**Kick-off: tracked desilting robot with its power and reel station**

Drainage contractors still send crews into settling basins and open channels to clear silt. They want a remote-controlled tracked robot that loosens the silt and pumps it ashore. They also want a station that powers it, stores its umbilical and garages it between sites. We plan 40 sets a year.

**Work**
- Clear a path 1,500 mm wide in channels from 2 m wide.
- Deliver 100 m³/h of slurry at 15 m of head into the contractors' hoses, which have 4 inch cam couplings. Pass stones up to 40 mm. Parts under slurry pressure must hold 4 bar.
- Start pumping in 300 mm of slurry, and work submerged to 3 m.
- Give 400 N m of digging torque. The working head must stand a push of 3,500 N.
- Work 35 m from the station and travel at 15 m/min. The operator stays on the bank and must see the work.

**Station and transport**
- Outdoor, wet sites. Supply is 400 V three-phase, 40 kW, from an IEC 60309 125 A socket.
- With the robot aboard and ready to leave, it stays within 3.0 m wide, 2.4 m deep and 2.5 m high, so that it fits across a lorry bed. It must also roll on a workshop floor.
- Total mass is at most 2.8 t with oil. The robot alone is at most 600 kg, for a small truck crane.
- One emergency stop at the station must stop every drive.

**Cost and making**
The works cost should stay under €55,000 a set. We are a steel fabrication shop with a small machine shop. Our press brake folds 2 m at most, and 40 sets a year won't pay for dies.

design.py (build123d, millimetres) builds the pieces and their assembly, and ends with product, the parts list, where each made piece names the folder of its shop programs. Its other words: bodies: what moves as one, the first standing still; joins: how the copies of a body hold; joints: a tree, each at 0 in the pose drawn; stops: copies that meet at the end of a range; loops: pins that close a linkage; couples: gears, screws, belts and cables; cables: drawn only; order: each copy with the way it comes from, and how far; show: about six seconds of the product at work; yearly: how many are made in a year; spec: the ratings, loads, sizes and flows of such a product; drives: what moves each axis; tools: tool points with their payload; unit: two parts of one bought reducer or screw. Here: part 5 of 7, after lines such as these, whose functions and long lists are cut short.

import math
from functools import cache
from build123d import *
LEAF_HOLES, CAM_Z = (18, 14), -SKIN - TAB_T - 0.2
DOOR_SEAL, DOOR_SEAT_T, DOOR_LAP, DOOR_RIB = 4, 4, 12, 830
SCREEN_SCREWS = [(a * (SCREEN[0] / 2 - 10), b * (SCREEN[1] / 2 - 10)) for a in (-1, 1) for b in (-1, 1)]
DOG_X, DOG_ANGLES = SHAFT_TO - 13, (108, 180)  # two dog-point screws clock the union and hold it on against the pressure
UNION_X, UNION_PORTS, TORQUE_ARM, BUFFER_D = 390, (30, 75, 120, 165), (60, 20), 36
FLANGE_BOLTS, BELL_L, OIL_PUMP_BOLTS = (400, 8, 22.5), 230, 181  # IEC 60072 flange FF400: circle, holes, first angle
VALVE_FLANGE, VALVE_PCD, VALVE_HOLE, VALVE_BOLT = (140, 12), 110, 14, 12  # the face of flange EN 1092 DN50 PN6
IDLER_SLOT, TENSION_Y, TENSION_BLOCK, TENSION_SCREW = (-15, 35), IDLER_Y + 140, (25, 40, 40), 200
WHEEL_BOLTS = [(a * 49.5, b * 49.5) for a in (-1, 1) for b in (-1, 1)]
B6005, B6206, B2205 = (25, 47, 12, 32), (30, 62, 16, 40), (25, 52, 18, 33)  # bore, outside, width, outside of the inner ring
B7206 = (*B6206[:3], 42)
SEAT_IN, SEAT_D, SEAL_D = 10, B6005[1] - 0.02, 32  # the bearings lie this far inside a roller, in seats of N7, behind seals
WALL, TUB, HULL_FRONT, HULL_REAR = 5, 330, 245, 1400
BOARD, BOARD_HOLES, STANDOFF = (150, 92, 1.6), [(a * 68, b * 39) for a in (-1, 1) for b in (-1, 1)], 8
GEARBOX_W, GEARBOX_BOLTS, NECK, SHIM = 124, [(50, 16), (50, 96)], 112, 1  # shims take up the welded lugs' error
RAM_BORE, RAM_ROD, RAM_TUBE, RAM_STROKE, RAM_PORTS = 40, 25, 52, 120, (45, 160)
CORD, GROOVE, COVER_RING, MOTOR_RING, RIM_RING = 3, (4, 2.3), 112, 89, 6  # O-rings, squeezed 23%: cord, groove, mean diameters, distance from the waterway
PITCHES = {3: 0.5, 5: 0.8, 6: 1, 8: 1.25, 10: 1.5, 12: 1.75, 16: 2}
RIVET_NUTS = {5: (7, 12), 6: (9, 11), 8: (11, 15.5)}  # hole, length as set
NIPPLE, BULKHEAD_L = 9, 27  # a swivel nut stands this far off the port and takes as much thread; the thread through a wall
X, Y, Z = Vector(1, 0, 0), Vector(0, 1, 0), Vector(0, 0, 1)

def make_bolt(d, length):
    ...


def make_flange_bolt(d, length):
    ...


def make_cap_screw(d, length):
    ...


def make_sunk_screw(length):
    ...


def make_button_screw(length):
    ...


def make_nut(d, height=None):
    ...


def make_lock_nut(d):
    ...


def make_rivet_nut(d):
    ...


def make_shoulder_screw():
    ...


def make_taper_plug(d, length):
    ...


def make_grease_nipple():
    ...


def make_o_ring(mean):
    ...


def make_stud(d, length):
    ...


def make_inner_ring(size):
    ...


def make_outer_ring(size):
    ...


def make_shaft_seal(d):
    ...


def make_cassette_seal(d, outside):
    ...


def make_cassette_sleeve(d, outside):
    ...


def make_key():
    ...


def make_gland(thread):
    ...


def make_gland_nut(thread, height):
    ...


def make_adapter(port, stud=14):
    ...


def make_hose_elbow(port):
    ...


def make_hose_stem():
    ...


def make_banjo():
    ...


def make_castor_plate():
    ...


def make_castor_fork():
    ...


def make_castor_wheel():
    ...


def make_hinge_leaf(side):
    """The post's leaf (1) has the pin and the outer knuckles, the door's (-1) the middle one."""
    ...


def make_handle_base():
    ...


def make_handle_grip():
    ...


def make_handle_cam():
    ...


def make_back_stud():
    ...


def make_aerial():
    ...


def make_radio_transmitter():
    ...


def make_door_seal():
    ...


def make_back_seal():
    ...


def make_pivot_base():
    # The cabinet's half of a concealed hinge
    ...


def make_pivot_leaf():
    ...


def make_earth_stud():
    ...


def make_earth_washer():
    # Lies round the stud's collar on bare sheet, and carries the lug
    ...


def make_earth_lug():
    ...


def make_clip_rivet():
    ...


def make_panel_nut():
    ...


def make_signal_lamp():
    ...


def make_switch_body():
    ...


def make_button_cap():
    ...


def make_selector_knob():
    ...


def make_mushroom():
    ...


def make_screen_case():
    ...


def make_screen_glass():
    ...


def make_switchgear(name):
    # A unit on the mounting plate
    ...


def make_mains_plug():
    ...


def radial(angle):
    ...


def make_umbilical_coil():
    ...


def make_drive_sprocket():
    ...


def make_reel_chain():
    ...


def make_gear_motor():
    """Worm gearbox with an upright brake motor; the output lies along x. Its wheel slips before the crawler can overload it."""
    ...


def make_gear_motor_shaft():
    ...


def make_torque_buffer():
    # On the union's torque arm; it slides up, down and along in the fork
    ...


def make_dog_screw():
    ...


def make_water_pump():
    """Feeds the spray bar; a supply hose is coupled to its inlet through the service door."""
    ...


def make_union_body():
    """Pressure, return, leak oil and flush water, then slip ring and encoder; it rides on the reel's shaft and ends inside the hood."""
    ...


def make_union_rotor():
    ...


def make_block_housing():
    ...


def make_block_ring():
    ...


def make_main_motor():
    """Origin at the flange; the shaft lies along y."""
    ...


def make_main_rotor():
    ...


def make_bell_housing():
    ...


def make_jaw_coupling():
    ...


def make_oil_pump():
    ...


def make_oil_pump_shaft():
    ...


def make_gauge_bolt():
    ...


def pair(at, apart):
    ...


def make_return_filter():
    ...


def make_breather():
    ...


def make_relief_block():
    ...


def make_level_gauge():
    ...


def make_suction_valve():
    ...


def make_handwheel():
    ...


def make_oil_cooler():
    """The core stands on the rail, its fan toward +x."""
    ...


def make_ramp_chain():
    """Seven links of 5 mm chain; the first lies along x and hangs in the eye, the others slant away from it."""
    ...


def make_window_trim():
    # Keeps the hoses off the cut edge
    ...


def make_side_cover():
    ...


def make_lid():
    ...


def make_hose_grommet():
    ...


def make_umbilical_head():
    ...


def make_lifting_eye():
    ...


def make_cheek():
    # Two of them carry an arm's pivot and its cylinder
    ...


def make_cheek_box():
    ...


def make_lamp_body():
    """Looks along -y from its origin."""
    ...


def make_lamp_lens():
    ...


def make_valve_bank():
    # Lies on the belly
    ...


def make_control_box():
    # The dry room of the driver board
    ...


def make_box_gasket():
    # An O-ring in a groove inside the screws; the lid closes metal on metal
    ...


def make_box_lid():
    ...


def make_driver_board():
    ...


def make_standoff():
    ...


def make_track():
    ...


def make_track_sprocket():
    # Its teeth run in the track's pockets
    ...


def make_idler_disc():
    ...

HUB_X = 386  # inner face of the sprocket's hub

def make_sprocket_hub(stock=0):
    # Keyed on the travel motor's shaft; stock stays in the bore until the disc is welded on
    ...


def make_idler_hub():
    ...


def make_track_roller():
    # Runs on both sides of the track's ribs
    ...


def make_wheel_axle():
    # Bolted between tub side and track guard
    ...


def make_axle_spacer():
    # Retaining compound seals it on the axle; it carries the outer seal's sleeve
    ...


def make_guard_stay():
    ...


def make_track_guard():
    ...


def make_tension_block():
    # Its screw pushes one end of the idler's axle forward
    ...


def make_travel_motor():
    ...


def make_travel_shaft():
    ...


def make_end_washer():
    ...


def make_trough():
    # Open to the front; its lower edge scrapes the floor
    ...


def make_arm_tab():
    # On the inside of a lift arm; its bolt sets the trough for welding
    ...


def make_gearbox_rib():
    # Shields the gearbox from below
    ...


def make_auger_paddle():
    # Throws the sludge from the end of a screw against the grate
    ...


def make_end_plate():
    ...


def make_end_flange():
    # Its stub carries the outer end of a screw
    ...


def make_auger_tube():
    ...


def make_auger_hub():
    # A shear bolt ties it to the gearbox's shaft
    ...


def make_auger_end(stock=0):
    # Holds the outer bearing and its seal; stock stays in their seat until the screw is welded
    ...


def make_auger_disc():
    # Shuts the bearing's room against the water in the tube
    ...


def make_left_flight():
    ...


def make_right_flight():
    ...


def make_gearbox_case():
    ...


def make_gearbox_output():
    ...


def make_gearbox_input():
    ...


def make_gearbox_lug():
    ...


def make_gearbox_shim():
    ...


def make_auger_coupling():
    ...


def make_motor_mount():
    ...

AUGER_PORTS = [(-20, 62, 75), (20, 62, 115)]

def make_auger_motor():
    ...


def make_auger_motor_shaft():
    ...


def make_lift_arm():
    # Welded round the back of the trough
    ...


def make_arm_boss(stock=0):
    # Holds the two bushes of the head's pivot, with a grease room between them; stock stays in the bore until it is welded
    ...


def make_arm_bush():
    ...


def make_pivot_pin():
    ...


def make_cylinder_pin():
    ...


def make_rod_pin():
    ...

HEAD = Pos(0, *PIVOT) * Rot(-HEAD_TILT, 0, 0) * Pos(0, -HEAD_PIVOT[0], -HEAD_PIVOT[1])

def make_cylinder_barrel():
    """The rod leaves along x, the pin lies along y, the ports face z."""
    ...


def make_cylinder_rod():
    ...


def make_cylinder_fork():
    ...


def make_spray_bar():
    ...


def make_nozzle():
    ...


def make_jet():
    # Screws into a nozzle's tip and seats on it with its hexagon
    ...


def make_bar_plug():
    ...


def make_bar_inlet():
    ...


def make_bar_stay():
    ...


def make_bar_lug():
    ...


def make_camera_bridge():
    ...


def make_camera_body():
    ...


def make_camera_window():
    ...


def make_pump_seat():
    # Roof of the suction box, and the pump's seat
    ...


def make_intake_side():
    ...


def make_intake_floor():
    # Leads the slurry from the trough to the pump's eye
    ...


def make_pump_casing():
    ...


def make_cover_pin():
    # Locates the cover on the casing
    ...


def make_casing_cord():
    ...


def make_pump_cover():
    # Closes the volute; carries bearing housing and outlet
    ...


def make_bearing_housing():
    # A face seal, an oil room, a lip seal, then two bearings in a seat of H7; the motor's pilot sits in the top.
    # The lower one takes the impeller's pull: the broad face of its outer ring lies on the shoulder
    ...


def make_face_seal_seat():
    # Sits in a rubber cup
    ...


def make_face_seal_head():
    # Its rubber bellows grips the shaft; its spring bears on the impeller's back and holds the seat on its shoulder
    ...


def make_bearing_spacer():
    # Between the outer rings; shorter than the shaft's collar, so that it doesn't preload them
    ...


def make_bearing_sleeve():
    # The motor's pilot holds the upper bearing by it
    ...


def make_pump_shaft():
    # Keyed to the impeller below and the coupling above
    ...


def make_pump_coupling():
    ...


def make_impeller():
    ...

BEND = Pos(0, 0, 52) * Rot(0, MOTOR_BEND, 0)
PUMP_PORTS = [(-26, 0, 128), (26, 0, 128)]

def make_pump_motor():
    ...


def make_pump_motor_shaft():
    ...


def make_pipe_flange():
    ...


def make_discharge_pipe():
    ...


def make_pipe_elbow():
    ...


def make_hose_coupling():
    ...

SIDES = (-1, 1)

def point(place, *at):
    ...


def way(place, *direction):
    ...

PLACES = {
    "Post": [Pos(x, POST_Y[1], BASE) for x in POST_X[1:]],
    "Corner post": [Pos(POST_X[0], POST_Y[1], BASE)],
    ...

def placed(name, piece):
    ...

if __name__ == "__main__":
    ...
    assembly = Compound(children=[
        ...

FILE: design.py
        *placed("Cheek", make_cheek()),  # Cheek
        *placed("Cheek box", make_cheek_box()),  # Cheek box
        *placed("Lifting eye", make_lifting_eye()),  # Lifting eye
        *placed("Tension block", make_tension_block()),  # Tension block
        *placed("Side cover", make_side_cover()),  # Side cover
        *placed("Lid", make_lid()),  # Lid
        *placed("Track guard", make_track_guard()),  # Track guard
        *placed("Guard stay", make_guard_stay()),  # Guard stay
        *placed("Trough", make_trough()),  # Trough
        *placed("End plate", make_end_plate()),  # End plate
        *placed("Gearbox lug", make_gearbox_lug()),  # Gearbox lug
        *placed("Motor mount", make_motor_mount()),  # Motor mount
        *placed("Bar lug", make_bar_lug()),  # Bar lug
        *placed("Arm tab", make_arm_tab()),  # Arm tab
        *placed("Gearbox rib", make_gearbox_rib()),  # Gearbox rib
        *placed("Camera bridge", make_camera_bridge()),  # Camera bridge
        *placed("Pump seat", make_pump_seat()),  # Pump seat
        *placed("Intake side", make_intake_side()),  # Intake side
        *placed("Intake floor", make_intake_floor()),  # Intake floor
        *placed("Lift arm", make_lift_arm()),  # Lift arm
        *placed("Arm boss", make_arm_boss()),  # Arm boss
        *placed("Track sprocket", make_track_sprocket()),  # Track sprocket
        *placed("Sprocket hub", make_sprocket_hub()),  # Sprocket hub
        *placed("Idler disc", make_idler_disc()),  # Idler disc
        *placed("Idler hub", make_idler_hub()),  # Idler hub
        *placed("Track roller", make_track_roller()),  # Track roller
        *placed("Pivot pin", make_pivot_pin()),  # Pivot pin
        *placed("Cylinder pin", make_cylinder_pin()),  # Cylinder pin
        *placed("Rod pin", make_rod_pin()),  # Rod pin
        *placed("Wheel axle", make_wheel_axle()),  # Wheel axle
        *placed("Axle spacer", make_axle_spacer()),  # Axle spacer
        *placed("End washer", make_end_washer()),  # End washer
        *placed("Pinion washer", make_end_washer()),  # Pinion washer
        *placed("Auger coupling", make_auger_coupling()),  # Auger coupling
        *placed("Pump coupling", make_pump_coupling()),  # Pump coupling
        *placed("Bearing spacer", make_bearing_spacer()),  # Bearing spacer
        *placed("Bearing sleeve", make_bearing_sleeve()),  # Bearing sleeve
        *placed("Control box", make_control_box()),  # Control box
        *placed("Box lid", make_box_lid()),  # Box lid
        *placed("Box gasket", make_box_gasket()),  # Box gasket
        *placed("Driver board", make_driver_board()),  # Driver board
        *placed("Auger tube", make_auger_tube()),  # Auger tube
        *placed("Auger hub", make_auger_hub()),  # Auger hub
        *placed("Auger end", make_auger_end()),  # Auger end
        *placed("Auger disc", make_auger_disc()),  # Auger disc
        *placed("Auger paddle", make_auger_paddle()),  # Auger paddle
        *placed("Left flight", make_left_flight()),  # Left flight
        *placed("Right flight", make_right_flight()),  # Right flight
        *placed("End flange", make_end_flange()),  # End flange
        *placed("Spray bar", make_spray_bar()),  # Spray bar
        *placed("Nozzle", make_nozzle()),  # Nozzle
        *placed("Bar plug", make_bar_plug()),  # Bar plug
        *placed("Bar inlet", make_bar_inlet()),  # Bar inlet
        *placed("Bar stay", make_bar_stay()),  # Bar stay
        *placed("Pipe flange", make_pipe_flange()),  # Pipe flange
        *placed("Discharge pipe", make_discharge_pipe()),  # Discharge pipe
        *placed("Hose coupling", make_hose_coupling()),  # Hose coupling
        *placed("Pump shaft", make_pump_shaft()),  # Pump shaft
        *placed("Pump casing", make_pump_casing()),  # Pump casing
        *placed("Pump cover", make_pump_cover()),  # Pump cover
        *placed("Bearing housing", make_bearing_housing()),  # Bearing housing
        *placed("Impeller", make_impeller()),  # Impeller
        *placed("Castor bolt", make_bolt(10, 16)),  # Castor bolt
        *placed("Pinion bolt with thread lock", make_bolt(10, 20)),  # Pinion bolt with thread lock
        *placed("Beam bolt", make_bolt(16, 110)),  # Beam bolt
        *placed("Guide bolt", make_bolt(10, 25)),  # Guide bolt
        *placed("Water pump bolt with thread lock", make_bolt(8, 16)),  # Water pump bolt with thread lock
        *placed("Clamp bolt with thread lock", make_bolt(10, 25)),  # Clamp bolt with thread lock
        *placed("Bell bolt", make_bolt(16, 65)),  # Bell bolt
        *placed("Oil pump bolt", make_bolt(16, 40)),  # Oil pump bolt
        *placed("Fitting bolt", make_bolt(8, 20)),  # Fitting bolt
        *placed("Valve bolt", make_bolt(VALVE_BOLT, 25)),  # Valve bolt
        *placed("Cover bolt with thread lock", make_bolt(6, 16)),  # Cover bolt with thread lock
        *placed("Lamp bolt", make_bolt(8, 20)),  # Lamp bolt
        *placed("Bank bolt", make_bolt(8, 25)),  # Bank bolt
        *placed("Travel motor bolt with thread lock", make_bolt(12, 25)),  # Travel motor bolt with thread lock
        *placed("End bolt with thread lock", make_bolt(10, 20)),  # End bolt with thread lock
        *placed("Shear bolt", make_bolt(10, 80)),  # Shear bolt
        *placed("Gearbox bolt", make_bolt(12, 30)),  # Gearbox bolt
        *placed("Auger motor bolt", make_bolt(12, 40)),  # Auger motor bolt
        *placed("Stay bolt", make_bolt(8, 16)),  # Stay bolt
        *placed("Rim bolt", make_bolt(10, 25)),  # Rim bolt
        *placed("Pump motor bolt", make_bolt(8, 25)),  # Pump motor bolt
        *placed("Tension screw", make_bolt(12, TENSION_SCREW)),  # Tension screw
        *placed("Chain guard bolt", make_bolt(8, 25)),  # Chain guard bolt
        *placed("Box screw with thread lock", make_cap_screw(6, 16)),  # Box screw with thread lock
        *placed("Lid screw with thread lock", make_cap_screw(5, 16)),  # Lid screw with thread lock
        *placed("Board screw", make_cap_screw(3, 6)),  # Board screw
        *placed("Flange screw", make_cap_screw(8, 20)),  # Flange screw
        *placed("Pipe screw", make_cap_screw(10, 40)),  # Pipe screw
        *placed("Throat screw with thread lock", make_cap_screw(10, 25)),  # Throat screw with thread lock
        *placed("Anchor screw with thread lock", make_cap_screw(10, 25)),  # Anchor screw with thread lock
        *placed("Panel bolt", make_flange_bolt(8, 12)),  # Panel bolt
        *placed("Tail bolt", make_flange_bolt(8, 12)),  # Tail bolt
        *placed("Hood bolt", make_flange_bolt(8, 16)),  # Hood bolt
        *placed("Cabinet bolt", make_flange_bolt(8, 16)),  # Cabinet bolt
        *placed("Blanking bolt", make_flange_bolt(8, 16)),  # Blanking bolt
        *placed("Frame bolt", make_flange_bolt(8, 20)),  # Frame bolt
        *placed("Tank bolt", make_flange_bolt(8, 20)),  # Tank bolt
        *placed("Foot bolt", make_flange_bolt(8, 25)),  # Foot bolt
        *placed("Gear motor bolt", make_flange_bolt(10, 35)),  # Gear motor bolt
        *placed("Trough bolt", make_flange_bolt(10, 16)),  # Trough bolt
        *placed("Axle bolt with thread lock", make_flange_bolt(12, 25)),  # Axle bolt with thread lock
        *placed("Guard bolt with thread lock", make_flange_bolt(12, 25)),  # Guard bolt with thread lock
        *placed("Hinge screw", make_button_screw(12)),  # Hinge screw
        *placed("Post screw", make_button_screw(16)),  # Post screw
        *placed("Cam screw", make_button_screw(12)),  # Cam screw
        *placed("Screen screw", make_button_screw(12)),  # Screen screw
        *placed("Switchgear screw", make_button_screw(10)),  # Switchgear screw
        *placed("Casing screw", make_sunk_screw(20)),  # Casing screw
        *placed("Housing screw", make_sunk_screw(25)),  # Housing screw
        *placed("Hood nut", make_lock_nut(8)),  # Hood nut
        *placed("Hinge nut", make_lock_nut(5)),  # Hinge nut
        *placed("Beam nut", make_lock_nut(16)),  # Beam nut
        *placed("Bell nut", make_lock_nut(16)),  # Bell nut
        *placed("Tie nut", make_lock_nut(12)),  # Tie nut
        *placed("Shear nut", make_lock_nut(10)),  # Shear nut
        *placed("Chain guard nut", make_lock_nut(8)),  # Chain guard nut
        *placed("Bank nut", make_lock_nut(8)),  # Bank nut
        *placed("Lamp nut", make_lock_nut(8)),  # Lamp nut
        *placed("Earth nut", make_lock_nut(8)),  # Earth nut
        *placed("Back nut", make_lock_nut(8)),  # Back nut
        *placed("Auger motor nut", make_lock_nut(12)),  # Auger motor nut
        *placed("Gear motor nut", make_lock_nut(10)),  # Gear motor nut
        *placed("Tension nut", make_nut(12)),  # Tension nut
        *placed("Bulkhead nut", make_nut(16, 8)),  # Bulkhead nut
        *placed("Frame rivet nut", make_rivet_nut(8)),  # Frame rivet nut
        *placed("Hull rivet nut", make_rivet_nut(6)),  # Hull rivet nut
        *placed("Post rivet nut", make_rivet_nut(5)),  # Post rivet nut
        *placed("Clip rivet", make_clip_rivet()),  # Clip rivet
        *placed("Cover ring", make_o_ring(COVER_RING)),  # Cover ring
        *placed("Motor ring", make_o_ring(MOTOR_RING)),  # Motor ring
        *placed("Tie rod", make_stud(12, 330)),  # Tie rod
        *placed("Grub screw", make_stud(10, 10)),  # Grub screw
        *placed("Wheel bearing inner", make_inner_ring(B6005)),  # Wheel bearing inner
        *placed("Wheel bearing outer", make_outer_ring(B6005)),  # Wheel bearing outer
        *placed("Auger bearing inner", make_inner_ring(B2205)),  # Auger bearing inner
        *placed("Auger bearing outer", make_outer_ring(B2205)),  # Auger bearing outer
        *placed("Thrust bearing inner", make_inner_ring(B7206)),  # Thrust bearing inner
        *placed("Thrust bearing outer", make_outer_ring(B7206)),  # Thrust bearing outer
        *placed("Pump bearing inner", make_inner_ring(B6206)),  # Pump bearing inner
        *placed("Pump bearing outer", make_outer_ring(B6206)),  # Pump bearing outer
        *placed("Auger seal", make_cassette_seal(*B2205[:2])),  # Auger seal
        *placed("Auger seal sleeve", make_cassette_sleeve(*B2205[:2])),  # Auger seal sleeve
        *placed("Pump seal", make_shaft_seal(30)),  # Pump seal
        *placed("Wheel seal", make_cassette_seal(SEAL_D, B6005[1])),  # Wheel seal
        *placed("Wheel seal sleeve", make_cassette_sleeve(SEAL_D, B6005[1])),  # Wheel seal sleeve
        *placed("Face seal seat", make_face_seal_seat()),  # Face seal seat
        *placed("Face seal head", make_face_seal_head()),  # Face seal head
        *placed("Casing cord", make_casing_cord()),  # Casing cord
        *placed("Door seal", make_door_seal()),  # Door seal
        *placed("Back seal", make_back_seal()),  # Back seal
        *placed("Window trim", make_window_trim()),  # Window trim
        *placed("Ramp screw with thread lock", make_shoulder_screw()),  # Ramp screw with thread lock
        *placed("Oil plug", make_taper_plug(12, 8)),  # Oil plug
        *placed("Drain plug", make_taper_plug(24, 12)),  # Drain plug
        *placed("Grease nipple", make_grease_nipple()),  # Grease nipple
        *placed("Jet with thread lock", make_jet()),  # Jet with thread lock
        *placed("Gauge bolt", make_gauge_bolt()),  # Gauge bolt
        *placed("Earth stud", make_earth_stud()),  # Earth stud
        *placed("Earth washer", make_earth_washer()),  # Earth washer
        *placed("Back stud", make_back_stud()),  # Back stud
        *placed("Earth lug", make_earth_lug()),  # Earth lug
        *placed("Pump key", make_key()),  # Pump key
        *placed("Cover pin", make_cover_pin()),  # Cover pin
        *placed("Arm bush", make_arm_bush()),  # Arm bush
        *placed("Castor plate", make_castor_plate()),  # Castor plate
        *placed("Castor fork", make_castor_fork()),  # Castor fork
        *placed("Castor wheel", make_castor_wheel()),  # Castor wheel
        *placed("Ramp chain", make_ramp_chain()),  # Ramp chain
        *placed("Post leaf", make_hinge_leaf(1)),  # Post leaf
        *placed("Door leaf", make_hinge_leaf(-1)),  # Door leaf
        *placed("Handle base", make_handle_base()),  # Handle base
        *placed("Handle grip", make_handle_grip()),  # Handle grip
        *placed("Handle cam", make_handle_cam()),  # Handle cam
        *placed("Pivot base", make_pivot_base()),  # Pivot base
        *placed("Pivot leaf", make_pivot_leaf()),  # Pivot leaf
        *placed("Power lamp", make_signal_lamp()),  # Power lamp
        *placed("Run lamp", make_signal_lamp()),  # Run lamp
        *placed("Selector", make_switch_body()),  # Selector
        *placed("Selector knob", make_selector_knob()),  # Selector knob
        *placed("Start button", make_switch_body()),  # Start button
        *placed("Start cap", make_button_cap()),  # Start cap
        *placed("Stop button", make_switch_body()),  # Stop button
        *placed("Stop cap", make_button_cap()),  # Stop cap
        *placed("Emergency stop", make_switch_body()),  # Emergency stop
        *placed("Emergency stop mushroom", make_mushroom()),  # Emergency stop mushroom
        *placed("Panel nut", make_panel_nut()),  # Panel nut
        *placed("Touch screen", make_screen_case()),  # Touch screen
        *placed("Screen glass", make_screen_glass()),  # Screen glass
        *placed("Circuit breaker", make_switchgear("Circuit breaker")),  # Circuit breaker
        *placed("Branch breakers", make_switchgear("Branch breakers")),  # Branch breakers
        *placed("Earth terminals", make_switchgear("Earth terminals")),  # Earth terminals
        *placed("Main contactor", make_switchgear("Main contactor")),  # Main contactor
        *placed("Soft starter", make_switchgear("Soft starter")),  # Soft starter
        *placed("Power supply", make_switchgear("Power supply")),  # Power supply
        *placed("Controller", make_switchgear("Controller")),  # Controller
        *placed("Safety relay", make_switchgear("Safety relay")),  # Safety relay
        *placed("Radio receiver", make_switchgear("Radio receiver")),  # Radio receiver
        *placed("Radio transmitter", make_radio_transmitter()),  # Radio transmitter
        *placed("Aerial", make_aerial()),  # Aerial
        *placed("Video receiver", make_switchgear("Video receiver")),  # Video receiver
        *placed("Pump starter", make_switchgear("Pump starter")),  # Pump starter
        *placed("Fan contactor", make_switchgear("Fan contactor")),  # Fan contactor
        *placed("Mains plug", make_mains_plug()),  # Mains plug
        *placed("Power gland", make_gland(32)),  # Power gland
        *placed("Power gland nut", make_gland_nut(32, 7)),  # Power gland nut
        *placed("Signal gland", make_gland(20)),  # Signal gland
        *placed("Signal gland nut", make_gland_nut(20, 6)),  # Signal gland nut
        *placed("Cable gland", make_gland(16)),  # Cable gland
        *placed("Umbilical coil", make_umbilical_coil()),  # Umbilical coil
        *placed("Reel chain", make_reel_chain()),  # Reel chain
        *placed("Drive sprocket", make_drive_sprocket()),  # Drive sprocket
        *placed("Gear motor", make_gear_motor()),  # Gear motor
        *placed("Gear motor shaft", make_gear_motor_shaft()),  # Gear motor shaft
        *placed("Rotary union", make_union_body()),  # Rotary union
        *placed("Union rotor", make_union_rotor()),  # Union rotor
        *placed("Union screw with thread lock", make_dog_screw()),  # Union screw with thread lock
        *placed("Torque buffer", make_torque_buffer()),  # Torque buffer
        *placed("Pillow block", make_block_housing()),  # Pillow block
        *placed("Pillow block ring", make_block_ring()),  # Pillow block ring
        *placed("Main motor", make_main_motor()),  # Main motor
        *placed("Main motor rotor", make_main_rotor()),  # Main motor rotor
        *placed("Bell housing", make_bell_housing()),  # Bell housing
        *placed("Jaw coupling", make_jaw_coupling()),  # Jaw coupling
        *placed("Oil pump", make_oil_pump()),  # Oil pump
        *placed("Oil pump shaft", make_oil_pump_shaft()),  # Oil pump shaft
        *placed("Return filter", make_return_filter()),  # Return filter
        *placed("Breather", make_breather()),  # Breather
        *placed("Relief block", make_relief_block()),  # Relief block
        *placed("Level gauge", make_level_gauge()),  # Level gauge
        *placed("Suction valve", make_suction_valve()),  # Suction valve
        *placed("Valve handwheel", make_handwheel()),  # Valve handwheel
        *placed("Oil cooler", make_oil_cooler()),  # Oil cooler
        *placed("Water pump", make_water_pump()),  # Water pump
        *placed("Hose grommet", make_hose_grommet()),  # Hose grommet
        *placed("Umbilical head", make_umbilical_head()),  # Umbilical head
        *placed("Lamp", make_lamp_body()),  # Lamp
        *placed("Lamp lens", make_lamp_lens()),  # Lamp lens
        *placed("Camera", make_camera_body()),  # Camera
        *placed("Camera window", make_camera_window()),  # Camera window
        *placed("Valve bank", make_valve_bank()),  # Valve bank
        *placed("Standoff", make_standoff()),  # Standoff
        *placed("Track", make_track()),  # Track
        *placed("Travel motor", make_travel_motor()),  # Travel motor
        *placed("Travel motor shaft", make_travel_shaft()),  # Travel motor shaft
        *placed("Cylinder barrel", make_cylinder_barrel()),  # Cylinder barrel
        *placed("Cylinder rod", make_cylinder_rod()),  # Cylinder rod
        *placed("Cylinder fork", make_cylinder_fork()),  # Cylinder fork
        *placed("Gearbox case", make_gearbox_case()),  # Gearbox case
        *placed("Gearbox output", make_gearbox_output()),  # Gearbox output
        *placed("Gearbox input", make_gearbox_input()),  # Gearbox input
        *placed("Gearbox shim", make_gearbox_shim()),  # Gearbox shim
        *placed("Auger motor", make_auger_motor()),  # Auger motor
        *placed("Auger motor shaft", make_auger_motor_shaft()),  # Auger motor shaft
        *placed("Pump motor", make_pump_motor()),  # Pump motor
        *placed("Pump motor shaft", make_pump_motor_shaft()),  # Pump motor shaft
        *placed("Pipe elbow", make_pipe_elbow()),  # Pipe elbow
        *placed("Bulkhead union", make_adapter(16, BULKHEAD_L)),  # Bulkhead union
        *placed("Port adapter", make_adapter(16)),  # Port adapter
        *placed("Pump adapter", make_adapter(27)),  # Pump adapter
        *placed("Hose stem", make_hose_stem()),  # Hose stem
        *placed("Hose elbow", make_hose_elbow(16)),  # Hose elbow
        *placed("Pump elbow", make_hose_elbow(27)),  # Pump elbow
        *placed("Banjo", make_banjo()),  # Banjo
    ])

STEEL, STRONG_STEEL, SHEET_STEEL, STAINLESS = "mild steel S235", "structural steel S355", "steel DC01", "stainless steel 304"
BLACK, BLUE, DARK_BLUE, CREAM = "#15171c paint", "#0a8fdc paint", "#143c78 paint", "#d6d5c6 paint"
YELLOW, LEMON, RED = "#f7a008 paint", "#ecd012 paint", "#dc1428 paint"
ZINC, BRIGHT = "zinc steel", "stainless steel"


def made(material, finish, folder=None):
    return {"folder": folder, "material": material, "finish": finish}


def standard(name):
    return {"bought": name}


def unit(name, material, finish, grams, threads=()):
    return {"bought": name, "material": material, "finish": finish, "grams": grams, **({"threads": threads} if threads else {})}


def male(d, pitch, start, end):
    return [{"male": True, "d": d, "pitch": pitch, "from": [0, 0, start], "to": [0, 0, end]}]


def female(d, mouths, depth, pitch=None):
    return [{"male": False, "d": d, "pitch": pitch or PITCHES[d], "from": list(at), "to": list(Vector(at) + depth)} for at in mouths]


def flange_bolt(d, length):
    grams = round(make_flange_bolt(d, length).volume * 0.00785)
    return unit(f"hex flange bolt M{d} x {length}, class 8.8, zinc plated, DIN 6921", "steel", ZINC, grams, male(d, PITCHES[d], 0, -length))


def rivet_nut(d):
    grams = round(make_rivet_nut(d).volume * 0.00785, 1)
    return unit(f"countersunk blind rivet nut M{d}", "steel", ZINC, grams, female(d, [(0, 0, d - RIVET_NUTS[d][1])], Z * -d))


CASSETTE = "cassette mud seal {}, nbr, greased labyrinth and hardened running sleeve"
ANGULAR_BEARING = "angular contact ball bearing 7206-B-2RS, 40 deg, 30 x 62 x 16"
WORM_DRIVE = "worm gearbox 50:1, 200 N m at 28 rpm, friction torque limiter set to 280 N m, with brake motor 400 V 0.75 kW"
ROTARY_UNION = "rotary union, four passages 250 bar, with torque arm, slip ring 6 x 20 A and multiturn encoder"
# A screw that has no lock nut is set with thread locker, and plugs and fittings with thread sealant
PIECES = {
    "Post": made(STEEL, BLACK),
    "Corner post": made(STEEL, BLACK),
    "Left post": made(STEEL, BLACK),
    "Middle post": made(STEEL, BLACK),
    "Door post": made(STEEL, BLACK),
    "Short post": made(STEEL, BLACK),
    "Bay rail": made(STEEL, BLACK),
    "Bay lintel": made(STEEL, BLACK),
    "Pack rail": made(STEEL, BLACK),
    "Pack lintel": made(STEEL, BLACK),
    "Rear lintel": made(STEEL, BLACK),
    "Cabinet rail": made(STEEL, BLACK),
    "Motor beam": made(STEEL, BLACK),
    "Side rail": made(STEEL, BLACK),
    "Cooler rail": made(STEEL, BLACK),
    "Reel beam": made(STEEL, BLACK),
    "Drive beam": made(STEEL, BLACK),
    "Hose hanger": made(STEEL, BLACK),
    "Corner tab": made(STEEL, BLACK),
    "Gusset": made(STEEL, BLACK),
    "Splash plate": made(STEEL, BLACK),
    "Lifting lug": made(STEEL, BLACK),
    "Pad": made(STEEL, BLACK),
    "Castor pad": made(STEEL, BLACK),
    "Deck": made(STEEL, BLACK),
    "Track guide": made(STEEL, BLACK),
    "Motor shelf": made(STEEL, BLACK),
    "Union shelf": made(STEEL, BLACK),
    "Pump shelf": made(STEEL, BLACK),
    "Roller bracket": made(STEEL, BLACK),
    "Ramp lug": made(STEEL, BLACK),
    "Tread plate": made(STEEL, BLACK),
    "Ramp eye": made(STEEL, BLACK),
    "Reel shaft": made(STRONG_STEEL, BLACK),
    "Reel tail": made(STEEL, BLACK),
    "Reel star": made(STEEL, BLACK),
    "Reel ring": made(STEEL, BLACK),
    "Reel drum": made(STEEL, BLACK),
    "Drum lip": made(STEEL, BLACK),
    "Drum clamp": made(STEEL, BLACK),
    "Tie sleeve": made(STEEL, BLACK),
    "Beam sleeve": made(STEEL, BLACK),
    "Reel collar": made(STEEL, BLACK),
    "Chain guard rim": made(STEEL, BLACK),
    "Chain guard tab": made(STEEL, BLACK),
    "Chain guard strap": made(STEEL, BLACK),
    "Door keeper": made(STEEL, BLACK),
    "Chain guard inner": made(STEEL, BLACK),
    "Chain guard outer": made(STEEL, BLACK),
    "Reel sprocket": made(STRONG_STEEL, BLACK),
    "Ramp side": made(STRONG_STEEL, BLACK),
    "Ramp rung": made(STRONG_STEEL, BLACK),
    "Side panel": made(SHEET_STEEL, BLUE),
    "Hood panel": made(SHEET_STEEL, BLUE),
    "Left panel": made(SHEET_STEEL, BLUE),
    "Grille panel": made(SHEET_STEEL, BLUE),
    "Gauge panel": made(SHEET_STEEL, BLUE),
    "Rear panel": made(SHEET_STEEL, BLUE),
    "Slotted panel": made(SHEET_STEEL, BLUE),
    "Front panel": made(SHEET_STEEL, BLUE),
    "Fascia": made(SHEET_STEEL, BLUE),
    "Roof": made(SHEET_STEEL, BLUE),
    "Hood frame": made(SHEET_STEEL, BLUE),
    "Hood": made(SHEET_STEEL, BLUE),
    "Service door": made(SHEET_STEEL, BLUE),
    "Tank floor": made(STEEL, DARK_BLUE),
    "Tank front": made(STEEL, DARK_BLUE),
    "Tank rear": made(STEEL, DARK_BLUE),
    "Tank baffle": made(STEEL, DARK_BLUE),
    "Tank rim": made(STEEL, DARK_BLUE),
    "Tank top": made(STEEL, DARK_BLUE),
    "Tank gasket": made("rubber NBR", "black rubber"),
    "Valve pad": made(STEEL, DARK_BLUE),
    "Gauge pad": made(STEEL, DARK_BLUE),
    "Valve gasket": made("rubber NBR", "black rubber"),
    "Cabinet front": made(SHEET_STEEL, CREAM),
    "Cabinet side": made(SHEET_STEEL, CREAM),
    "Cabinet end": made(SHEET_STEEL, CREAM),
    "Control door": made(SHEET_STEEL, CREAM),
    "Cabinet back": made(STEEL, CREAM),
    "Door seat": made(STEEL, CREAM),
    "Door rib": made(STEEL, CREAM),
    "Back seat": made(STEEL, CREAM),
    "Plate pad": made(STEEL, CREAM),
    "Mounting plate": made(STEEL, ZINC),
    "Tail tab": made(STEEL, YELLOW, "corner_tab"),
    "Guide roller": made(STAINLESS, "#e2ded4 paint"),
    "Guide hub": made(STAINLESS, "#e2ded4 paint"),
    "Guide bush": made("acetal (POM)", "white plastic"),
    "Guide axle": made(STEEL, ZINC),
    "Front wall": made(STEEL, YELLOW),
    "Wall rib": made(STEEL, YELLOW),
    "Step wall": made(STEEL, YELLOW),
    "Rear wall": made(STEEL, YELLOW),
    "Tail cover": made(STEEL, YELLOW),
    "Motor doubler": made(STEEL, YELLOW),
    "Anchor plate": made(STEEL, YELLOW),
    "Tub side": made(STEEL, YELLOW),
    "Belly": made(STEEL, YELLOW),
    "Sponson": made(STEEL, YELLOW),
    "Cheek": made(STEEL, YELLOW),
    "Cheek box": made(STEEL, YELLOW),
    "Lifting eye": made(STEEL, YELLOW),
    "Tension block": made(STEEL, YELLOW),
    "Side cover": made(STEEL, YELLOW),
    "Lid": made(STEEL, YELLOW),
    "Track guard": made(STEEL, YELLOW),
    "Guard stay": made(STEEL, YELLOW),
    "Trough": made(STEEL, YELLOW),
    "End plate": made(STEEL, YELLOW),
    "Gearbox lug": made(STEEL, YELLOW),
    "Motor mount": made(STEEL, YELLOW),
    "Bar lug": made(STEEL, YELLOW),
    "Arm tab": made(STEEL, YELLOW),
    "Gearbox rib": made(STEEL, YELLOW),
    "Camera bridge": made(STEEL, YELLOW),
    "Pump seat": made(STEEL, YELLOW),
    "Intake side": made(STEEL, YELLOW),
    "Intake floor": made(STEEL, YELLOW),
    "Lift arm": made(STRONG_STEEL, YELLOW),
    "Arm boss": made(STRONG_STEEL, YELLOW),
    "Track sprocket": made(STRONG_STEEL, BLACK),
    "Sprocket hub": made(STRONG_STEEL, BLACK),
    "Idler disc": made(STRONG_STEEL, BLACK),
    "Idler hub": made(STRONG_STEEL, BLACK),
    "Track roller": made("steel C45", BLACK),
    "Pivot pin": made("steel C45", ZINC),
    "Cylinder pin": made("steel C45", ZINC),
    "Rod pin": made("steel C45", ZINC),
    "Wheel axle": made(STAINLESS, BRIGHT),
    "Axle spacer": made(STAINLESS, BRIGHT),
    "End washer": made(STAINLESS, BRIGHT),
    "Pinion washer": made(STAINLESS, BRIGHT, "end_washer"),
    "Pump coupling": made("steel C45", "blackened steel"),
    "Bearing spacer": made("steel C45", "blackened steel"),
    "Bearing sleeve": made("steel C45", "blackened steel"),
    "Control box": made("aluminium 6061-T6", "anodised aluminium"),
    "Box lid": made("aluminium 6061-T6", "anodised aluminium"),
    "Driver board": made("FR4", "green plastic"),
    "Auger tube": made(STAINLESS, BRIGHT),
    "Auger hub": made(STAINLESS, BRIGHT),
    "Auger end": made(STAINLESS, BRIGHT),
    "Auger disc": made(STAINLESS, BRIGHT),
    "Auger paddle": made(STAINLESS, BRIGHT),
    "Left flight": made(STAINLESS, BRIGHT),
    "Right flight": made(STAINLESS, BRIGHT),
    "End flange": made(STAINLESS, BRIGHT),
    "Spray bar": made(STAINLESS, BRIGHT),
    "Nozzle": made(STAINLESS, BRIGHT),
    "Bar plug": made(STAINLESS, BRIGHT),
    "Bar inlet": made(STAINLESS, BRIGHT),
    "Bar stay": made(STAINLESS, BRIGHT),
    "Pipe flange": made(STAINLESS, BRIGHT),
    "Discharge pipe": made(STAINLESS, BRIGHT),
    "Hose coupling": made(STAINLESS, BRIGHT),
    "Pump shaft": made(STAINLESS, BRIGHT),
    "Pump casing": made("alloy steel 42CrMo4", "grey paint"),
    "Pump cover": made("wear steel 450 HB", "grey paint"),
    "Bearing housing": made(STRONG_STEEL, LEMON),
    "Impeller": made("alloy steel 42CrMo4", "grey paint"),
    "Castor bolt": standard("ISO4017 M10x16"),
    "Pinion bolt with thread lock": standard("ISO4017 M10x20"),
    "Clamp bolt with thread lock": standard("ISO4017 M10x25"),
    "Water pump bolt with thread lock": standard("ISO4017 M8x16"),
    "Beam bolt": standard("ISO4017 M16x110"),
    "Guide bolt": standard("ISO4017 M10x25"),
    "Bell bolt": standard("ISO4017 M16x65"),
    "Oil pump bolt": standard("ISO4017 M16x40"),
    "Fitting bolt": standard("ISO4017 M8x20"),
    "Valve bolt": standard("ISO4017 M12x25"),
    "Cover bolt with thread lock": standard("ISO4017 M6x16"),
    "Lamp bolt": standard("ISO4017 M8x20"),
    "Bank bolt": standard("ISO4017 M8x25"),
    "Travel motor bolt with thread lock": standard("ISO4017 M12x25"),
    "End bolt with thread lock": standard("ISO4017 M10x20"),
    "Gearbox bolt": standard("ISO4017 M12x30"),
    "Auger motor bolt": standard("ISO4017 M12x40"),
    "Stay bolt": standard("ISO4017 M8x16"),
    "Rim bolt": standard("ISO4017 M10x25"),
    "Pump motor bolt": standard("ISO4017 M8x25"),
    "Tension screw": standard("ISO4017 M12x200"),
    "Chain guard bolt": standard("ISO4017 M8x25"),
    "Box screw with thread lock": standard("ISO4762 M6x16"),
    "Lid screw with thread lock": standard("ISO4762 M5x16"),
    "Board screw": standard("ISO4762 M3x6"),
    "Flange screw": standard("ISO4762 M8x20"),
    "Pipe screw": standard("ISO4762 M10x40"),
    "Throat screw with thread lock": standard("ISO4762 M10x25"),
    "Anchor screw with thread lock": standard("ISO4762 M10x25"),
    "Panel bolt": flange_bolt(8, 12),
    "Tail bolt": flange_bolt(8, 12),
    "Hood bolt": flange_bolt(8, 16),
    "Cabinet bolt": flange_bolt(8, 16),

    "Blanking bolt": flange_bolt(8, 16),
    "Frame bolt": flange_bolt(8, 20),
    "Tank bolt": flange_bolt(8, 20),
    "Foot bolt": flange_bolt(8, 25),
    "Gear motor bolt": flange_bolt(10, 35),
    "Trough bolt": flange_bolt(10, 16),
    "Axle bolt with thread lock": flange_bolt(12, 25),
    "Guard bolt with thread lock": flange_bolt(12, 25),
    "Hinge screw": standard("ISO7380 M5x12"),
    "Post screw": standard("ISO7380 M5x16"),
    "Cam screw": standard("ISO7380 M5x12"),
    "Screen screw": standard("ISO7380 M5x12"),
    "Switchgear screw": standard("ISO7380 M5x10"),
    "Casing screw": standard("ISO10642 M10x20"),
    "Housing screw": standard("ISO10642 M10x25"),
    "Hood nut": standard("ISO7040 M8"),
    "Hinge nut": standard("ISO7040 M5"),
    "Beam nut": standard("ISO7040 M16"),
    "Bell nut": standard("ISO7040 M16"),
    "Tie nut": standard("ISO7040 M12"),
    "Shear nut": standard("ISO7040 M10"),
    "Chain guard nut": standard("ISO7040 M8"),
    "Bank nut": standard("ISO7040 M8"),
    "Lamp nut": standard("ISO7040 M8"),
    "Earth nut": standard("ISO7040 M8"),
    "Back nut": standard("ISO7040 M8"),
    "Auger motor nut": standard("ISO7040 M12"),
    "Gear motor nut": standard("ISO7040 M10"),
    "Tension nut": standard("ISO4032 M12"),
    "Bulkhead nut": standard("ISO4035 M16x1.5"),
    "Frame rivet nut": rivet_nut(8),
    "Hull rivet nut": rivet_nut(6),
    "Post rivet nut": rivet_nut(5),
    "Clip rivet": unit("closed-end blind rivet 4 x 9, ISO 15973", "aluminium", "bright aluminium", 0.5),
    "Cover ring": standard("ORING 109x3"),
    "Motor ring": standard("ORING 86x3"),
    "Tie rod": standard("ROD M12x330"),
    "Grub screw": standard("ISO4026 M10x10"),
    "Wheel bearing inner": unit("ball bearing 6005-2RS, 25 x 47 x 12", "bearing steel 100Cr6", "ground steel", 28),
    "Wheel bearing outer": unit("ball bearing 6005-2RS, 25 x 47 x 12", "bearing steel 100Cr6", "ground steel", 52),
    "Auger bearing inner": unit("self-aligning ball bearing 2205-2RS, 25 x 52 x 18", "bearing steel 100Cr6", "ground steel", 50),
    "Auger bearing outer": unit("self-aligning ball bearing 2205-2RS, 25 x 52 x 18", "bearing steel 100Cr6", "ground steel", 110),
    "Thrust bearing inner": unit(ANGULAR_BEARING, "bearing steel 100Cr6", "ground steel", 80),
    "Thrust bearing outer": unit(ANGULAR_BEARING, "bearing steel 100Cr6", "ground steel", 125),
    "Pump bearing inner": unit("ball bearing 6206-2RS, 30 x 62 x 16", "bearing steel 100Cr6", "ground steel", 70),
    "Pump bearing outer": unit("ball bearing 6206-2RS, 30 x 62 x 16", "bearing steel 100Cr6", "ground steel", 130),
    "Auger seal": unit(CASSETTE.format("25 x 52 x 8"), "rubber NBR", "black rubber", 24),
    "Auger seal sleeve": unit(CASSETTE.format("25 x 52 x 8"), "stainless steel 420", BRIGHT, 15),
    "Pump seal": unit("rotary shaft seal 30 x 47 x 7, double lip, fkm", "rubber FKM", "black rubber", 16),
    "Wheel seal": unit(CASSETTE.format("32 x 47 x 8"), "rubber NBR", "black rubber", 12),
    "Wheel seal sleeve": unit(CASSETTE.format("32 x 47 x 8"), "stainless steel 420", BRIGHT, 11),
    "Face seal seat": unit("mechanical face seal 30 mm, silicon carbide, rubber bellows", "stainless steel 316", "dark grey plastic", 25),
    "Face seal head": unit("mechanical face seal 30 mm, silicon carbide, rubber bellows", "stainless steel 316", BRIGHT, 75),
    "Box gasket": unit("o-ring 180 x 3, nbr, laid in a rectangular groove", "rubber NBR", "black rubber", 5),
    "Casing cord": unit("round seal cord 3 mm, nbr, spliced to length", "rubber NBR", "black rubber", 10),
    "Door seal": unit("self-adhesive foam strip 8 x 6, closed-cell epdm", "foam", "black rubber", 30),
    "Back seal": unit("self-adhesive foam strip 8 x 6, closed-cell epdm", "foam", "black rubber", 31),
    "Window trim": unit("rubber edge trim for 5 mm plate", "rubber EPDM", "black rubber", 70),
    "Ramp screw with thread lock": unit("shoulder screw ISO 7379, 16 x 40, M12", "steel", "blackened steel", 105, male(12, 1.75, 0, -18)),
    "Oil plug": unit("taper screw plug DIN 906 M12 x 1.5", "steel", ZINC, 6, male(12, 1.5, 0, -8)),
    "Drain plug": unit("taper screw plug DIN 906 M24 x 1.5", "steel", ZINC, 36, male(24, 1.5, 0, -12)),
    "Grease nipple": unit("grease nipple DIN 71412 A M6", "steel", ZINC, 3, male(6, 1, 0, -5.5)),
    "Jet with thread lock": unit("water jet insert M6, 1.5 mm orifice", "stainless steel 304", BRIGHT, 3.3, male(6, 1, 6, 0)),
    "Gauge bolt": unit("hollow bolt M10 x 20 for a level gauge, with its seals", "steel", ZINC, 21, male(10, 1.5, 0, -20)),
    "Earth stud": unit("weld stud ISO 13918 PT M8 x 16", "mild steel S235", "copper", 6.5, male(8, 1.25, 1, 16)),
    "Earth washer": unit("toothed contact washer 10.5 x 20 x 2", "steel", ZINC, 3.6),
    "Back stud": unit("weld stud M8 x 16 with a shoulder 14 x 4", "mild steel S235", "copper", 11, male(8, 1.25, DOOR_SEAL, DOOR_SEAL + 16)),
    "Earth lug": unit("tubular cable lug M8 for 16 mm2", "copper", ZINC, 9),
    "Pump key": unit("parallel key DIN 6885 A 8 x 7 x 25", "steel C45", "bright steel", 10),
    "Cover pin": unit("slotted spring pin ISO 8752 8 x 24", "spring steel", "blackened steel", 6),
    "Arm bush": unit("bronze bush 25 x 32 x 25", "phosphor bronze", "bronze", 68),
    "Castor plate": unit("heavy swivel castor with brake, top plate 172 x 138, 100 x 75 cast nylon, 1300 kg", "steel", "zinc steel", 1300),
    "Castor fork": unit("heavy swivel castor with brake, top plate 172 x 138, 100 x 75 cast nylon, 1300 kg", "steel", "dark grey paint", 1100),
    "Castor wheel": unit("heavy swivel castor with brake, top plate 172 x 138, 100 x 75 cast nylon, 1300 kg", "PA6", "#dcd8c8 plastic", 650),
    "Ramp chain": unit("chain DIN 5685 5 mm, 7 links", "steel", ZINC, 95),
    "Post leaf": unit("butt hinge 50 x 58, black", "steel", BLACK, 50),
    "Door leaf": unit("butt hinge 50 x 58, black", "steel", BLACK, 38),
    "Handle base": unit("cabinet handle with cam, quarter turn with detent and stops", "zinc", "chrome", 110, male(22, 1.5, 0, -7)),
    "Handle grip": unit("cabinet handle with cam, quarter turn with detent and stops", "zinc", "chrome", 260,
                        female(5, [(0, 0, CAM_Z - 2.8)], Z * 14)),
    "Handle cam": unit("cam tongue 40 with run-up flanks, for an 8 mm square", "steel", ZINC, 28),
    "Pivot base": unit("concealed weld-on cabinet hinge, 95 degrees", "mild steel S235", CREAM, 55),
    "Pivot leaf": unit("concealed weld-on cabinet hinge, 95 degrees", "mild steel S235", CREAM, 335),
    "Power lamp": unit("signal lamp 22 mm, LED, 24 V, red", "PC", "#8a2a26 plastic", 20, male(22, 1.5, 0, -20)),
    "Run lamp": unit("signal lamp 22 mm, LED, 24 V, green", "PC", "#0c8a66 plastic", 20, male(22, 1.5, 0, -20)),
    "Selector": unit("selector switch 22 mm, 2 positions, 1 NO", "zinc", "chrome", 55, male(22, 1.5, 0, -20)),
    "Selector knob": unit("selector switch 22 mm, 2 positions, 1 NO", "PC", "black plastic", 8),
    "Start button": unit("push button 22 mm, green, 1 NO", "zinc", "chrome", 55, male(22, 1.5, 0, -20)),
    "Start cap": unit("push button 22 mm, green, 1 NO", "PC", "#1c7a52 plastic", 8),
    "Stop button": unit("push button 22 mm, red, 1 NC", "zinc", "chrome", 55, male(22, 1.5, 0, -20)),
    "Stop cap": unit("push button 22 mm, red, 1 NC", "PC", "#b8262c plastic", 8),
    "Emergency stop": unit("emergency stop button 22 mm, twist release, 2 NC", "zinc", "chrome", 55, male(22, 1.5, 0, -20)),
    "Emergency stop mushroom": unit("emergency stop button 22 mm, twist release, 2 NC", "PC", "#e02c3c plastic", 8),
    "Panel nut": unit("panel nut M22 x 1.5", "brass", ZINC, 10, female(22, [(0, 0, 0)], Z * 5, 1.5)),
    "Touch screen": unit("touch screen 15 inch with video input, 24 V 20 W", "ABS", "#1c2430 plastic", 2400,
                         female(5, [(x, y, 0) for x, y in SCREEN_SCREWS], Z * 11)),
    "Screen glass": unit("touch screen 15 inch with video input, 24 V 20 W", "glass", "#3c4e5a plastic", 240),
    "Circuit breaker": unit("moulded-case circuit breaker 400 V 80 A with residual-current trip and phase monitor", "PC-ABS V0",
                            "grey plastic", 2100),
    "Branch breakers": unit("three 3-pole miniature circuit breakers 400 V 6 A on a rail", "PC-ABS V0", "grey plastic", 750),
    "Earth terminals": unit("earth terminal bar, 8 ways of 16 mm2", "PC-ABS V0", "grey plastic", 260),
    "Main contactor": unit("contactor 400 V 95 A with overload relay, 24 V coil", "PC-ABS V0", "grey plastic", 1900),
    "Soft starter": unit("soft starter 400 V 37 kW", "PC-ABS V0", "grey plastic", 5200),
    "Power supply": unit("power supply 400 V to 24 V 20 A", "PC-ABS V0", "grey plastic", 1500),
    "Controller": unit("PLC 24 V with RS-485 and reel motor inverter 0.75 kW", "PC-ABS V0", "grey plastic", 1300),
    "Safety relay": unit("safety relay 24 V, two channels, manual reset", "PC-ABS V0", "grey plastic", 300),
    "Radio receiver": unit("radio receiver 24 V, 200 m", "PC-ABS V0", "grey plastic", 600),
    "Radio transmitter": unit("hand-held radio transmitter with three joysticks and a stop switch, 200 m", "PA6", YELLOW, 1100),
    "Aerial": unit("stub aerial 433 MHz, M20 x 1.5 wall mount, IP67, with coaxial lead", "PA6", "black plastic", 45, male(20, 1.5, 0, -14)),
    "Pump starter": unit("motor starter 400 V 1.1 kW: protective breaker and contactor, 24 V coil", "PC-ABS V0", "grey plastic", 550),
    "Fan contactor": unit("modular contactor 400 V 25 A, four poles, 24 V coil", "PC-ABS V0", "grey plastic", 250),
    "Video receiver": unit("isolating twisted-pair video receiver 24 V", "PC-ABS V0", "grey plastic", 180),
    "Mains plug": unit("plug IEC 60309, 400 V 125 A, five pins", "PA6", "#b8262c plastic", 1300),
    "Power gland": unit("cable gland M32 x 1.5, long thread, IP68", "PA6", "black plastic", 38, male(32, 1.5, 0, -14)),
    "Power gland nut": unit("gland lock nut M32 x 1.5", "PA6", "black plastic", 6, female(32, [(0, 0, 0)], Z * 7, 1.5)),
    "Signal gland": unit("cable gland M20 x 1.5, long thread, IP68", "PA6", "black plastic", 12, male(20, 1.5, 0, -14)),
    "Signal gland nut": unit("gland lock nut M20 x 1.5", "PA6", "black plastic", 2, female(20, [(0, 0, 0)], Z * 6, 1.5)),
    "Cable gland": unit("brass cable gland M16 x 1.5, long thread, IP68", "brass", "nickel", 32, male(16, 1.5, 0, -14)),
    "Umbilical coil": unit("sleeved hose bundle 76 mm x 50 m: pressure and return hose DN25, leak-oil and water hose DN12, cable", "rubber NBR",
                           "#1c1c1e rubber", 190000),
    "Reel chain": unit("roller chain 12B-1, 76 links", "steel", "blackened steel", 1700),
    "Drive sprocket": unit("hubbed pinion for 19.05 mm roller chain, 15 teeth, 30 mm keyed bore", "steel C45", "blackened steel", 850),
    "Gear motor": unit(WORM_DRIVE, "aluminium", DARK_BLUE, 24000),
    "Gear motor shaft": unit(WORM_DRIVE, "steel", "bright steel", 1700, female(10, [(0, 0, -4)], Z * 24)),
    "Rotary union": unit(ROTARY_UNION, "steel", ZINC, 12000, female(16, [(UNION_PORTS[3], -70, 0)], Y * 16, 1.5)),
    "Union rotor": unit(ROTARY_UNION, "steel", "bright steel", 7500, [t for angle in DOG_ANGLES
                        for t in female(10, [radial(angle) * 30 + Z * (DOG_X - UNION_X)], radial(angle) * 15)]),
    "Union screw with thread lock": unit("dog-point set screw ISO 4028 M10 x 20", "steel", "blackened steel", 9, male(10, 1.5, 0, -15)),
    "Torque buffer": unit("rubber sleeve 20 x 36 x 30", "rubber NBR", "black rubber", 26),
    "Water pump": unit("multistage water pump with claw coupling, 20 l/min at 12 bar, motor 400 V 1.1 kW", "stainless steel 304", DARK_BLUE,
                       19000),
    "Pillow block": unit("cast plummer bearing with grub screws for a 60 mm shaft, series 212", "cast iron", "dark grey paint", 4025),
    "Pillow block ring": unit("cast plummer bearing with grub screws for a 60 mm shaft, series 212", "bearing steel 100Cr6",
                              "bright steel", 675, female(10, [(30, 0, 30)], X * 7.8)),
    "Main motor": unit("IEC induction motor 225S B35, 37 kW, 1475 rpm, 400 V 68 A", "cast iron", DARK_BLUE, 205000),
    "Main motor rotor": unit("IEC induction motor 225S B35, 37 kW, 1475 rpm, 400 V 68 A", "steel", "bright steel", 85000),
    "Bell housing": unit("bell housing 450 for an SAE C pump", "aluminium", "cast aluminium", 9500,
                         female(16, [(x, y, BELL_L) for x, y in pair((0, 0), OIL_PUMP_BOLTS)], Z * -26)),
    "Jaw coupling": unit("jaw coupling size 65, bores 60 and 32 with keyways", "cast iron", "blackened steel", 8500),
    "Oil pump": unit("axial piston pump 88 cm3, pressure compensated, 160 bar", "cast iron", BLACK, 33000),
    "Oil pump shaft": unit("axial piston pump 88 cm3, pressure compensated, 160 bar", "steel", "bright steel", 3000),
    "Return filter": unit("tank-top return filter 250 l/min", "aluminium", "cast aluminium", 4200),
    "Breather": unit("filler breather M24 x 1.5", "steel", "chrome", 220, male(24, 1.5, 0, -10)),
    "Relief block": unit("relief and unloading valve block, set to 180 bar, solenoid 24 V 30 W", "steel", ZINC, 8200),
    "Level gauge": unit("oil level gauge 127", "aluminium", "#2a62c8 plastic", 220),
    "Suction valve": unit("gate valve DN50 PN6, flanged, with suction strainer and handwheel", "brass", "brass", 4800),
    "Valve handwheel": unit("gate valve DN50 PN6, flanged, with suction strainer and handwheel", "cast iron", RED, 750),
    "Oil cooler": unit("air oil cooler 15 kW with thermostat and guarded fan 400 V 250 W", "aluminium", BLACK, 32000),
    "Hose grommet": unit("rubber grommet 34 x 50 for 5 mm plate", "rubber EPDM", "black rubber", 16),
    "Umbilical head": unit("hose bundle anchor 76 mm: flanged clamp with a bell mouth of radius 250", "aluminium", BLACK, 2000),
    "Lamp": unit("underwater LED lamp 24 V 18 W, IP68", "stainless steel 304", BRIGHT, 780),
    "Lamp lens": unit("underwater LED lamp 24 V 18 W, IP68", "glass", "#9aa0a0 plastic", 15),
    "Camera": unit("underwater camera with LED ring 24 V 8 W, IP68", "stainless steel 304", BRIGHT, 1400),
    "Camera window": unit("underwater camera with LED ring 24 V 8 W, IP68", "glass", "#55524e plastic", 20),
    "Valve bank": unit("submersible proportional valve bank, five sections with load-holding valves, 140 bar port reliefs for the auger, "
                       "24 V 0.8 A coils", "steel", ZINC, 24000),
    "Standoff": unit("male-female hexagon standoff M3 x 8 + 5", "brass", "brass", 2,
                     male(3, 0.5, 0, -5) + female(3, [(0, 0, STANDOFF)], Z * -6)),
    "Track": unit("rubber track 150 x 72 x 43", "rubber NR", "#202020 rubber", 23000),
    "Travel motor": unit("orbital hydraulic wheel motor 250 cm3, 160 bar, 560 N m", "cast iron", "dark grey paint", 10500,
                         female(12, [(x, y, 0) for x, y in WHEEL_BOLTS], Z * -18)),
    "Travel motor shaft": unit("orbital hydraulic wheel motor 250 cm3, 160 bar, 560 N m", "steel", "bright steel", 2000,
                               female(10, [(0, 0, HUB_X - TUB + WALL + 54)], Z * -24)),
    "Cylinder barrel": unit("hydraulic cylinder 40/25 x 120, cross tube and fork for 20 mm pins, 180 bar", "steel", RED, 2100,
                            female(16, [(x, 0, 46) for x in RAM_PORTS], Z * -12, 1.5)),
    "Cylinder rod": unit("hydraulic cylinder 40/25 x 120, cross tube and fork for 20 mm pins, 180 bar", "steel", "chrome", 930),
    "Cylinder fork": unit("hydraulic cylinder 40/25 x 120, cross tube and fork for 20 mm pins, 180 bar", "steel", RED, 480),
    "Gearbox case": unit("bevel gearbox 2:1, through shaft 30, sealed, 500 N m", "aluminium", "#c4c2bc paint", 4200,
                         [t for s in SIDES for t in female(12, [(s * GEARBOX_W / 2, y, z) for y, z in GEARBOX_BOLTS], X * -24 * s)]),
    "Gearbox output": unit("bevel gearbox 2:1, through shaft 30, sealed, 500 N m", "steel", "bright steel", 2200),
    "Gearbox input": unit("bevel gearbox 2:1, through shaft 30, sealed, 500 N m", "steel", "bright steel", 800),
    "Auger coupling": unit("sealed curved-tooth gear coupling 64 mm, 400 N m, bores 25 with keyways", "steel", "blackened steel", 1400),
    "Gearbox shim": unit("shim washer 13 x 24 x 1, chosen to fit", "stainless steel 304", BRIGHT, 2.5),
    "Shear bolt": unit("hexagon bolt with plain shank ISO 4014 M10 x 80, class 4.6: shears at 565 N m", "steel", ZINC, 60,
                       male(10, 1.5, -54, -80)),
    "Auger motor": unit("orbital hydraulic motor 125 cm3, SAE A, 160 bar, 280 N m", "cast iron", "#4a4a4c paint", 6300,
                        female(16, AUGER_PORTS, Y * -16, 1.5)),
    "Auger motor shaft": unit("orbital hydraulic motor 125 cm3, SAE A, 160 bar, 280 N m", "steel", "bright steel", 1100),
    "Pump motor": unit("bent-axis hydraulic piston motor 32 cm3, 160 bar, 80 N m, 2900 rpm", "cast iron", "#cbc4bc paint", 8600,
                       female(27, [point(BEND, *port) for port in PUMP_PORTS], Vector(way(BEND, 0, 0, -16)), 2)),
    "Pump motor shaft": unit("bent-axis hydraulic piston motor 32 cm3, 160 bar, 80 N m, 2900 rpm", "steel", "bright steel", 470),
    "Pipe elbow": unit("weld elbow 90 degrees, 100 x 2, short radius", "stainless steel 304", BRIGHT, 790),
    "Bulkhead union": unit("straight bulkhead union ISO 8434-1, M16 x 1.5", "steel", ZINC, 60,
                           male(16, 1.5, 0, -BULKHEAD_L) + male(16, 1.5, NIPPLE - 1, 2 * NIPPLE)),
    "Port adapter": unit("male stud adapter ISO 8434-1, M16 x 1.5", "steel", ZINC, 48, male(16, 1.5, 0, -14) + male(16, 1.5, NIPPLE - 1, 2 * NIPPLE)),
    "Pump adapter": unit("male stud adapter ISO 8434-1, M27 x 2", "steel", ZINC, 120, male(27, 2, 0, -14) + male(27, 2, NIPPLE - 1, 2 * NIPPLE)),
    "Hose stem": unit("straight hose fitting with swivel nut M16 x 1.5 and crimp ferrule", "steel", ZINC, 85, female(16, [(0, 0, 0)], Z * NIPPLE, 1.5)),
    "Hose elbow": unit("hose elbow with swivel nut M16 x 1.5 and crimp ferrule", "steel", ZINC, 115, female(16, [(0, 0, 0)], Z * NIPPLE, 1.5)),
    "Pump elbow": unit("hose elbow with swivel nut M27 x 2 and crimp ferrule", "steel", ZINC, 270, female(27, [(0, 0, 0)], Z * NIPPLE, 2)),
    "Banjo": unit("banjo hose fitting with hollow bolt M16 x 1.5", "steel", ZINC, 140, male(16, 1.5, 0, -9)),
}
for name, entry in PIECES.items():
    if "folder" in entry:
        entry["folder"] = entry["folder"] or name.lower().replace(" ", "_")


def copies(*names):
    """Copies by name: "Post" is all of them, "Post 1 3" or "Post 2:5" those numbers."""
    found = []
    for words in (name.split() for name in names):
        piece = " ".join(w for w in words if not w[0].isdigit())
        spans = [[int(n) for n in w.split(":")] for w in words if w[0].isdigit()] or [[1, len(PLACES[piece])]]
        found += [f"{piece}-{n}" for span in spans for n in range(span[0], span[-1] + 1)]
    return found


def place_of(copy):
    piece, _, number = copy.rpartition("-")
    return PLACES[piece][int(number) - 1]


def join(kind, first, *others):
    """One copy with each of the others, or two lists pair by pair."""
    firsts, seconds = copies(first), copies(*others)
    return [[a, b, kind] for a, b in zip(firsts * len(seconds) if len(firsts) == 1 else firsts, seconds)]


def put(names, direction=None, travel=400):
    """These copies together, from that side."""
    return [{"put": [names] if names[0] == "@" else copies(*names.split(", ")),
             **({"from": list(direction), "travel": travel} if direction is not None else {})}]


def singly(names, direction, travel=400):
    return [{"put": [copy], "from": list(direction), "travel": travel} for copy in copies(*names.split(", "))]


def axially(names, travel=60, sign=1):
    """Each copy along its own z; those that point the same way share a step."""
    steps = {}
    for copy in copies(*names.split(", ")):
        steps.setdefault(tuple(way(place_of(copy), 0, 0, sign)), []).append(copy)
    return [{"put": group, "from": list(direction), "travel": travel} for direction, group in steps.items()]


def by_path(names, *moves):
    return [{"put": [names] if names[0] == "@" else copies(*names.split(", ")), "path": [list(move) for move in moves]}]


def sidestep(names, lift, centre, aside=50):
    """Screws under an overhang: each is lifted out of its hole, moved away from the centre, and taken off."""
    steps = []
    for copy in copies(names):
        up, out = Vector(way(place_of(copy), 0, 0, 1)), place_of(copy).position - centre.position
        steps += [{"put": [copy], "path": [list(up * lift), list((out - up * out.dot(up)).normalized() * aside), list(up * 600)]}]
    return steps


def wound(names):
    return [{"put": [copy], "in_place": "wound"} for copy in copies(names)]


def group(name, *steps):
    return [{"group": name, "steps": sum(steps, [])}]


def hinge(name, on, at, axis, **more):
    return {"name": name, "type": "hinge", "on": on, "moves": more.pop("moves", name), "at": list(at), "axis": list(axis), **more}


HEAD_Y, HEAD_Z = Vector(way(HEAD, 0, 1, 0)), Vector(way(HEAD, 0, 0, 1))
HANDS = {-1: "left", 1: "right"}  # as seen from the front
WHEEL_NAMES = [f"{HANDS[s]} {wheel}" for s in SIDES for wheel in ("idler", "roller 1", "roller 2", "roller 3")]
WHEEL_PIECES = [(f"Idler hub {k // 4 + 1}", f"Idler disc {k // 4 + 1}") if k % 4 == 0 else (f"Track roller {k - k // 4}",)
                for k in range(8)]


def wheel_rings(k):
    return [f"{piece} {2 * k + 1} {2 * k + 2}" for piece in ("Wheel bearing outer", "Wheel seal")]


BODIES = {
    "frame": ["Post-1"],
    "crawler": copies("Front wall", "Window trim", "Wall rib", "Step wall", "Rear wall", "Tail tab", "Tail cover", "Tail bolt",
                      "Motor doubler", "Anchor plate", "Tub side", "Belly", "Sponson", "Cheek", "Cheek box", "Lifting eye",
                      "Tension block", "Tension screw", "Tension nut", "Hose grommet", "Side cover", "Lid", "Hull rivet nut",
                      "Cover bolt with thread lock", "Umbilical head", "Anchor screw with thread lock", "Lamp", "Lamp lens",
                      "Lamp bolt 1 2", "Lamp nut 1 2",
                      "Valve bank", "Bank bolt", "Bank nut", "Bulkhead nut", "Control box", "Box gasket", "Box lid",
                      "Box screw with thread lock", "Lid screw with thread lock", "Bulkhead union", "Wheel seal sleeve",
                      "Driver board", "Standoff", "Board screw", "Cable gland", "Track", "Travel motor",
                      "Travel motor bolt with thread lock", "Wheel axle", "Axle spacer",
                      "Wheel bearing inner", "Guard stay", "Track guard", "Axle bolt with thread lock", "Guard bolt with thread lock",
                      "Pivot pin", "Cylinder pin", "End washer 3:6", "End bolt with thread lock 3:6", "Hose stem 1:5 7:12", "Hose elbow 1"),
    **{f"{HANDS[s]} sprocket": copies(*[f"{piece} {n}" for piece in ("Track sprocket", "Sprocket hub", "Travel motor shaft", "End washer",
            "End bolt with thread lock")]) for n, s in enumerate(SIDES, 1)},
    **{name: copies(*WHEEL_PIECES[k], *wheel_rings(k)) for k, name in enumerate(WHEEL_NAMES)},
